Subject: Niobium nitride targets for our 2-inch sputtering guns

Hello,

Our laboratory deposits superconducting and barrier films on wafers. We need a supply of round niobium nitride sputtering targets, about 200 a year, ordered in small lots. This is a premium consumable: a cracked target costs us a wafer and a day of pumping, so reliability matters more than price.

The targets must fit our existing 2-inch guns. Nominal diameter is 50.8 mm, and height from seat to clamp ring is 6.35 mm, give or take 0.15 mm. The guns differ a little: seat bores run from 51.0 to 51.8 mm and clamp-ring bores from 44.8 to 48.8 mm. The seat is flat and water-cooled from behind (20 °C, 1 l/min), and no water touches the target. The gun maker asks for a back that is flat within 0.1 mm and no rougher than Ra 0.8 µm. The magnets sit behind the seat and must work through the target.

We run up to 50 W DC in argon with some nitrogen, and the current returns through the seat. The chamber is pumped to 1e-7 mbar and baked at 80 °C, so nothing in the target may spoil the vacuum.

The guns hang face down over the wafer. If the nitride cracks, no piece may fall.

We change a target when its wear groove is 2.5 mm deep. At that depth the plasma must still see only nitride. The nitride should be at least 99% pure and 90% dense, because porous material arcs and sheds particles.

We would like to return spent targets and have whatever is still good in them used again.

Regards,
Thin-film laboratory

## Design

**What the gun leaves open**

The gun fixes the envelope: 50.8 mm across and 6.35 mm high. What I can choose is how to fill that height. Three things load the target: heat from the front, a change of temperature across unlike materials, and gravity pulling on a brittle part that hangs face down.

I rate the target at 60 W, to have some margin over the 50 W asked for. I count all of that as heat in the face. The face area is π/4 × 50.8² = 2,027 mm², so the mean load is 60 W / 20.3 cm² = 3 W/cm². The magnets gather the plasma into a ring, and I allow three times the mean there.

**Nitride all the way, or nitride on a carrier**

The simplest target is one solid piece of niobium nitride, 6.35 mm thick. I take the ceramic's conductivity as 4 W/mK. The mean drop through it is then 29,600 W/m² × 0.00635 m / 4 = 47 K, and about 140 K under the plasma ring. The clamp ring holds only the margin, so a piece that cracks out of the middle falls on the wafer. It also uses twice the nitride for a groove that stops at 2.5 mm.

I therefore put a thinner nitride disc on a metal plate and join them over the whole face. A cracked piece then stays up wherever solder has wetted its back.

The disc is 3.175 mm thick. A 2.5 mm groove leaves about 0.6 mm of nitride with the tolerance taken off. The mean drop falls to 23 K, and to about 70 K under the ring. A 5 mm disc would last longer, but it drops 37 K on average and leaves only 1.1 mm for the plate. With a 0.25 mm joint, my plate gets the remaining 2.925 mm.

**Copper behind it**

The plate has to carry heat and current, let the magnetic field through and stay clean in vacuum. Brass is out because its zinc evaporates. Aluminium grows 23 ppm/K against about 10 for the nitride, and its oxide makes soldering harder. Molybdenum is closer to the nitride in expansion, but it is dearer and harder to machine. Oxygen-free copper grows 17 ppm/K, which the joint can absorb, and it drops only 29,600 × 0.002925 / 390 = 0.2 K.

The plate is a plain solid disc. It has no holes that could trap gas.

**A joint that gives way without letting go**

Silver-filled epoxy would pass the heat: at 2 W/mK, 0.25 mm drops about 4 K. It loses because it puts an organic material in the vacuum and cannot be melted off to recover the plate. A hard solder freezes hotter and is stiff, so it would load the ceramic as it cools.

Indium melts at 157 °C and is very soft. Cooling from there to 20 °C moves the copper rim past the nitride rim by 137 K × 7 ppm/K × 25.4 mm = 0.024 mm. Over 0.25 mm of indium that is about 10% shear, which the metal takes by creeping. If the joint were squeezed to 0.05 mm, the shear would be 49%, and the disc would be at risk.

So the gap must hold while the indium is liquid. Short shims would do it, but I want to slide the disc on sideways so that it traps no air, and it would catch on their ends. I use two copper wires of 0.25 mm diameter instead, 25 mm apart and parallel to the slide. Each has a 30 mm tail at both ends, taped down outside the rim, so the disc meets no cut end. The disc weighs 0.53 N. With a friction coefficient of 0.5, it drags each wire with about 0.13 N. Soft copper yielding at 60 MPa holds 0.049 mm² × 60 = 2.9 N.

After bonding, the tails are cut 0.1 mm inside the seam, which leaves 43.6 mm of wire. The two wires take up 2 × 0.25 × 43.6 = 22 mm², about 1% of the joint.

**Edges**

Disc and plate both have a 0.1 mm chamfer beside the seam. The indium is trimmed to the root of that groove, at 25.3 mm radius, so it stays inside the rim. The outer edges have 0.2 mm chamfers: on the nitride against chipping, on the copper to remove the burr that would lift the plate off its seat.

**Making 200 a year**

The disc is hot-pressed from 99.5% powder, since pressing at heat is the surer way to a dense nitride. I ask for 8.13 g/cm³, which is 96% of full density. The pressed blank is a plain cylinder, and diamond grinding brings all its faces to size. Its back is metallised with a few micrometres of titanium, nickel and silver, because indium does not wet the bare ceramic reliably.

The plate is turned from bar. Seat face and rim are cut in one chucking, which keeps them square, and the part is then turned round and faced to thickness. A stamping die would not pay at this volume, and the blank would still need facing. The wire is straightened from the spool and cut.

The indium is bought as 99.99% shot, 7.5 g a target. Only 3.7 g stays (0.50 cm³ × 7.31 g/cm³); the rest is skimmed off with the oxide or squeezed out.

**Putting it together**

1. Mask the rims and outer faces. Warm disc and plate to 180 °C and scrub indium into both bond faces with an ultrasonic iron. This needs no flux, so none is left in the joint.
2. Push the plate against two stop pins. Wet the wires, draw them taut across it and tape down the four tails.
3. Melt the shot on the plate and skim it.
4. Set the disc's leading edge on both wires, slide it 40 mm to the same pins, and put 0.5 kg on it.
5. Cool by 1 K a minute, cut the tails, trim the seam, smooth it over the wire ends and clean.

**Check against the brief**

One change named below is not yet in the model that follows: a limit on single bare spots in the joint, which holds up its release.

- **Seat bore, 51.0 mm at the least:** met by each piece. The largest plate is 50.85 mm, and 50.94 mm at 120 °C. That leaves less than 0.1 mm for any step between the two rims, so the bonded pair is to be tested.
- **Clamp ring, up to 48.8 mm bore:** met when centred, where the ring bears on 0.8 mm of flat nitride. With the smallest target pushed to one side of a 51.8 mm seat, 0.25 mm is left, less any step between disc and plate, so that case is not shown until the step has been gauged on bonded pairs. A smaller ring is better in those guns.
- **Height 6.35 ± 0.15 mm:** nominally met. Plate and disc may each use 0.05 mm, which leaves 0.05 mm for the joint. To be gauged on every target.
- **Back:** Ra 0.8 µm met as specified. The plate is specified flat within 0.05 mm, but cooling after bonding can bow it, so flatness is to be gauged on the finished target.
- **50 W:** to be tested. I estimate the clamped contact at 1,500 W/m²K, which drops 20 K at 60 W and puts the joint near 40 °C. If the copper spread no heat at all, the joint under the plasma ring would reach about 80 °C, still below my limit of 120 °C. The steep gradient in the ceramic is the weaker point. Power should be raised slowly, by about 10 W a minute, but that only softens the start: the 70 K under the ring stays at full power. The stress it causes in the disc has to be worked out before release, against the measured strength of the nitride.
- **DC return and magnets:** met. Every layer conducts, and the only magnetic metal is the nickel in a coat a few micrometres thick.
- **Vacuum and 80 °C bake:** bake met, with 100 °C allowed. Vacuum to be tested, since a void in the joint could hold gas.
- **No falling pieces:** not met yet. I accept 95% coverage, and the missing 5% could be one spot 11 mm across, where a small fragment would have no hold. Every joint is scanned ultrasonically, and the scan must also reject any single bare spot wide enough to free a fragment. That width has to be found by cracking worn discs over spots of known size, and more joints will have to be bonded again.
- **2.5 mm groove:** met, with about 0.6 mm of nitride left.
- **Purity and density:** met as specified, 99.5% and at least 96%. Analysis and weighing confirm them.
- **Reuse:** met for the plate. Melting the indium frees the spent disc, and the copper is cleaned, gauged and bonded again. I send the indium to a refiner and the spent disc back to its maker; whether its nitride can be pressed again at 99% purity has to be tested.
- **200 a year:** suits these processes. Price is not costed.

design.py (build123d, millimetres) builds the pieces and their assembly, and ends with product, the parts list, where each made piece names the folder of its shop programs. Its other words: joins: how the copies of a body hold; order: each copy with the way it comes from, and how far; part_of: the larger machine; yearly: how many are made in a year; spec: the ratings, loads, sizes and flows of such a product; tolerances: datums, sizes and fits that matter, by piece.

FILE: design.py
"""Niobium nitride sputtering target, 2 inch, indium-bonded to a copper backing plate."""

from math import sqrt

from build123d import *


DIAMETER = 50.8  # fits a 2-inch gun seat
HEIGHT = 6.35  # 1/4 inch, from the gun seat to its clamp ring
DISC_T = 3.175  # 1/8 inch
BOND_T = 0.25
PLATE_T = HEIGHT - DISC_T - BOND_T
EDGE_BREAK = 0.2  # round the sputter face and the seat face
SEAM_BREAK = 0.1  # on both sides of the seam
BOND_R = DIAMETER / 2 - SEAM_BREAK
WIRE_D = BOND_T  # the wires set the bond's thickness
WIRE_SPACING = 25
WIRE_TAIL = 30  # at each end: taped down outside the rim until the bond has frozen
WIRE_SINK = 0.1  # the knife cuts the tails off this far inside the soft seam
WIRE_LENGTH = round(2 * sqrt((BOND_R - WIRE_SINK) ** 2 - ((WIRE_SPACING + WIRE_D) / 2) ** 2), 1)
WIRE_PLACES = GridLocations(WIRE_SPACING, 0, 2, 1).local_locations
SLIDE = 40  # from where the disc's leading edge lies on both wires
FACE_TOLERANCE = 0.05
RIM_TOLERANCE = [-0.05, 0.05]  # still free in a seat of 51.0 when hot
BOND_CELSIUS = [5, 120]  # in store and in use; indium melts at 157
HOT_PLATE_CELSIUS = 180
BOND_COVERAGE = 0.95  # least wetted share of the joint
SOLDER = "indium solder shot 99.99%"
DISC_GRADE = "niobium nitride 99.5%"
DISC_DENSITY = [8.13, 8.47]  # g/cm3, 96 to 100% dense


def make_target_disc():
    """Hot-pressed and ground ceramic: metallised back at z = 0, sputter face on top."""
    with BuildPart() as disc:
        with BuildSketch():
            Circle(DIAMETER / 2)
        extrude(amount=DISC_T)
        chamfer(disc.edges().sort_by(Axis.Z)[-1], EDGE_BREAK)
        chamfer(disc.edges().sort_by(Axis.Z)[0], SEAM_BREAK)
    return disc.part


def make_backing_plate():
    """Turned copper: seat face at z = 0, bond face on top."""
    with BuildPart() as plate:
        with BuildSketch():
            Circle(DIAMETER / 2)
        extrude(amount=PLATE_T)  # solid, with a plain back for a clamped gun
        chamfer(plate.edges().sort_by(Axis.Z)[0], EDGE_BREAK)
        chamfer(plate.edges().sort_by(Axis.Z)[-1], SEAM_BREAK)
    return plate.part


def make_spacer_wire():
    """Wire along y from rim to rim, as trimmed; the disc rides on it while the indium is liquid."""
    with BuildPart() as wire:
        with BuildSketch(Plane.XZ):
            Circle(WIRE_D / 2)
        extrude(amount=WIRE_LENGTH / 2, both=True)
    return wire.part


def make_bond_layer():
    """Indium as it has frozen round the wires, trimmed to the root of the seam and smoothed over their ends."""
    with BuildPart() as bond:
        with BuildSketch():
            Circle(BOND_R)
            with Locations(WIRE_PLACES):  # square slots; the melt also fills their corners
                Rectangle(WIRE_D, WIRE_LENGTH, mode=Mode.SUBTRACT)  # the wires' room
        extrude(amount=BOND_T)
    return bond.part


if __name__ == "__main__":
    on_plate = Location((0, 0, PLATE_T))
    spacer_wire = make_spacer_wire()
    assembly = Compound(children=[
        Location((0, 0, 0)) * make_backing_plate(),  # Backing plate-1
        *[on_plate * place * Pos(Z=WIRE_D / 2) * spacer_wire for place in WIRE_PLACES],  # Spacer wire
        on_plate * make_bond_layer(),  # Bond layer-1
        on_plate * Pos(Z=BOND_T) * make_target_disc(),  # Target disc-1
    ])

product = {
    "name": "Niobium nitride sputtering target on a copper backing plate",
    "yearly": 200,
    "part_of": "magnetron sputtering cathode",
    "pieces": {
        "Backing plate": {"folder": "backing_plate", "material": "copper OFHC", "finish": "copper"},
        "Spacer wire": {"folder": "spacer_wire", "material": "copper OFHC", "finish": "copper"},
        # Half of the charge is skimmed and squeezed off; drawn and weighed as the layer that stays
        "Bond layer": {"bought": f"{SOLDER}, 7.5 g", "material": "indium", "finish": "tin", "grams": 3.7},
        "Target disc": {"folder": "target_disc", "material": "ceramic SiC", "finish": "#6c6a6d ceramic",
                        "true_grade": DISC_GRADE},
    },
    # One fluxless indium joint, between faces that are wetted ultrasonically beforehand.
    "joins": [
        ["Bond layer-1", "Backing plate-1", "solder"],
        ["Spacer wire-1", "Bond layer-1", "solder"],
        ["Spacer wire-2", "Bond layer-1", "solder"],
        ["Target disc-1", "Bond layer-1", "solder"],
    ],
    "order": [
        {"put": ["Backing plate-1"],
         "do": f"Mask the rims and outer faces with polyimide tape. Warm disc and plate to {HOT_PLATE_CELSIUS} C. "
               "Scrub indium into both bond faces with an ultrasonic iron until a wipe leaves no bare spot."},
        {"put": ["Spacer wire-1", "Spacer wire-2"], "from": [0, 0, 1], "travel": 10,
         "do": "Push the plate against the hot plate's two stop pins. Wet the wires, draw them taut over it, "
               f"{WIRE_SPACING} apart and between the pins, and tape all four tails down."},
        {"put": ["Bond layer-1"], "from": [0, 0, 1], "travel": 10,
         "do": "Melt the shot on the wetted plate and skim off the oxide."},
        {"put": ["Target disc-1"], "path": [[0, SLIDE, 0], [0, 0, 10]],  # slid on, to trap no air
         "do": "Set the leading edge on both wires, slide the disc to the pins, weight it with 0.5 kg, and cool "
               "by 1 K a minute. Cut off the tails, trim the seam, smooth it over the wires' ends, and clean."},
    ],
    "tolerances": {
        "Backing plate": {
            "general": "ISO 2768-fH",
            "datums": [[0, 0, 0], [DIAMETER / 2, 0, PLATE_T / 2]],
            "features": [
                {"at": [0, 0, 0], "place": FACE_TOLERANCE, "ra": 0.8},  # seat face
                {"at": [0, 0, PLATE_T], "place": FACE_TOLERANCE},  # bond face
                {"at": [DIAMETER / 2, 0, PLATE_T / 2], "size": RIM_TOLERANCE},  # rim
            ],
        },
        "Target disc": {
            "general": "ISO 2768-fH",
            "datums": [[0, 0, 0], [DIAMETER / 2, 0, DISC_T / 2]],
            "features": [
                {"at": [0, 0, DISC_T], "place": FACE_TOLERANCE, "ra": 1.6},  # sputter face
                {"at": [DIAMETER / 2, 0, DISC_T / 2], "size": RIM_TOLERANCE},  # rim
            ],
        },
    },
    "spec": {
        "size": [DIAMETER, DIAMETER, HEIGHT],
        "grams": 111,
        "mates": [["Backing plate-1", "target 50.8", [0, 0, 0], [0, 0, -1]]],
        "vacuum": ["Target disc-1", "Bond layer-1", "Backing plate-1"],
        "meets": ["Ar plasma", "N2 plasma"],  # on the sputter face only
        "mbar": 1e-7,  # base pressure; it sputters at 0.002 to 0.015
        "bake_c": 100,
        "range_c": BOND_CELSIUS,
        "celsius": BOND_CELSIUS,
        "watts": 60,
        "release": {
            "disc": {"grade": DISC_GRADE, "g_cm3": DISC_DENSITY, "by": "analysis, X-ray phase check and weighing"},
            "bond": {"least_coverage": BOND_COVERAGE, "by": "ultrasonic scan of each target"},
        },
    },
}
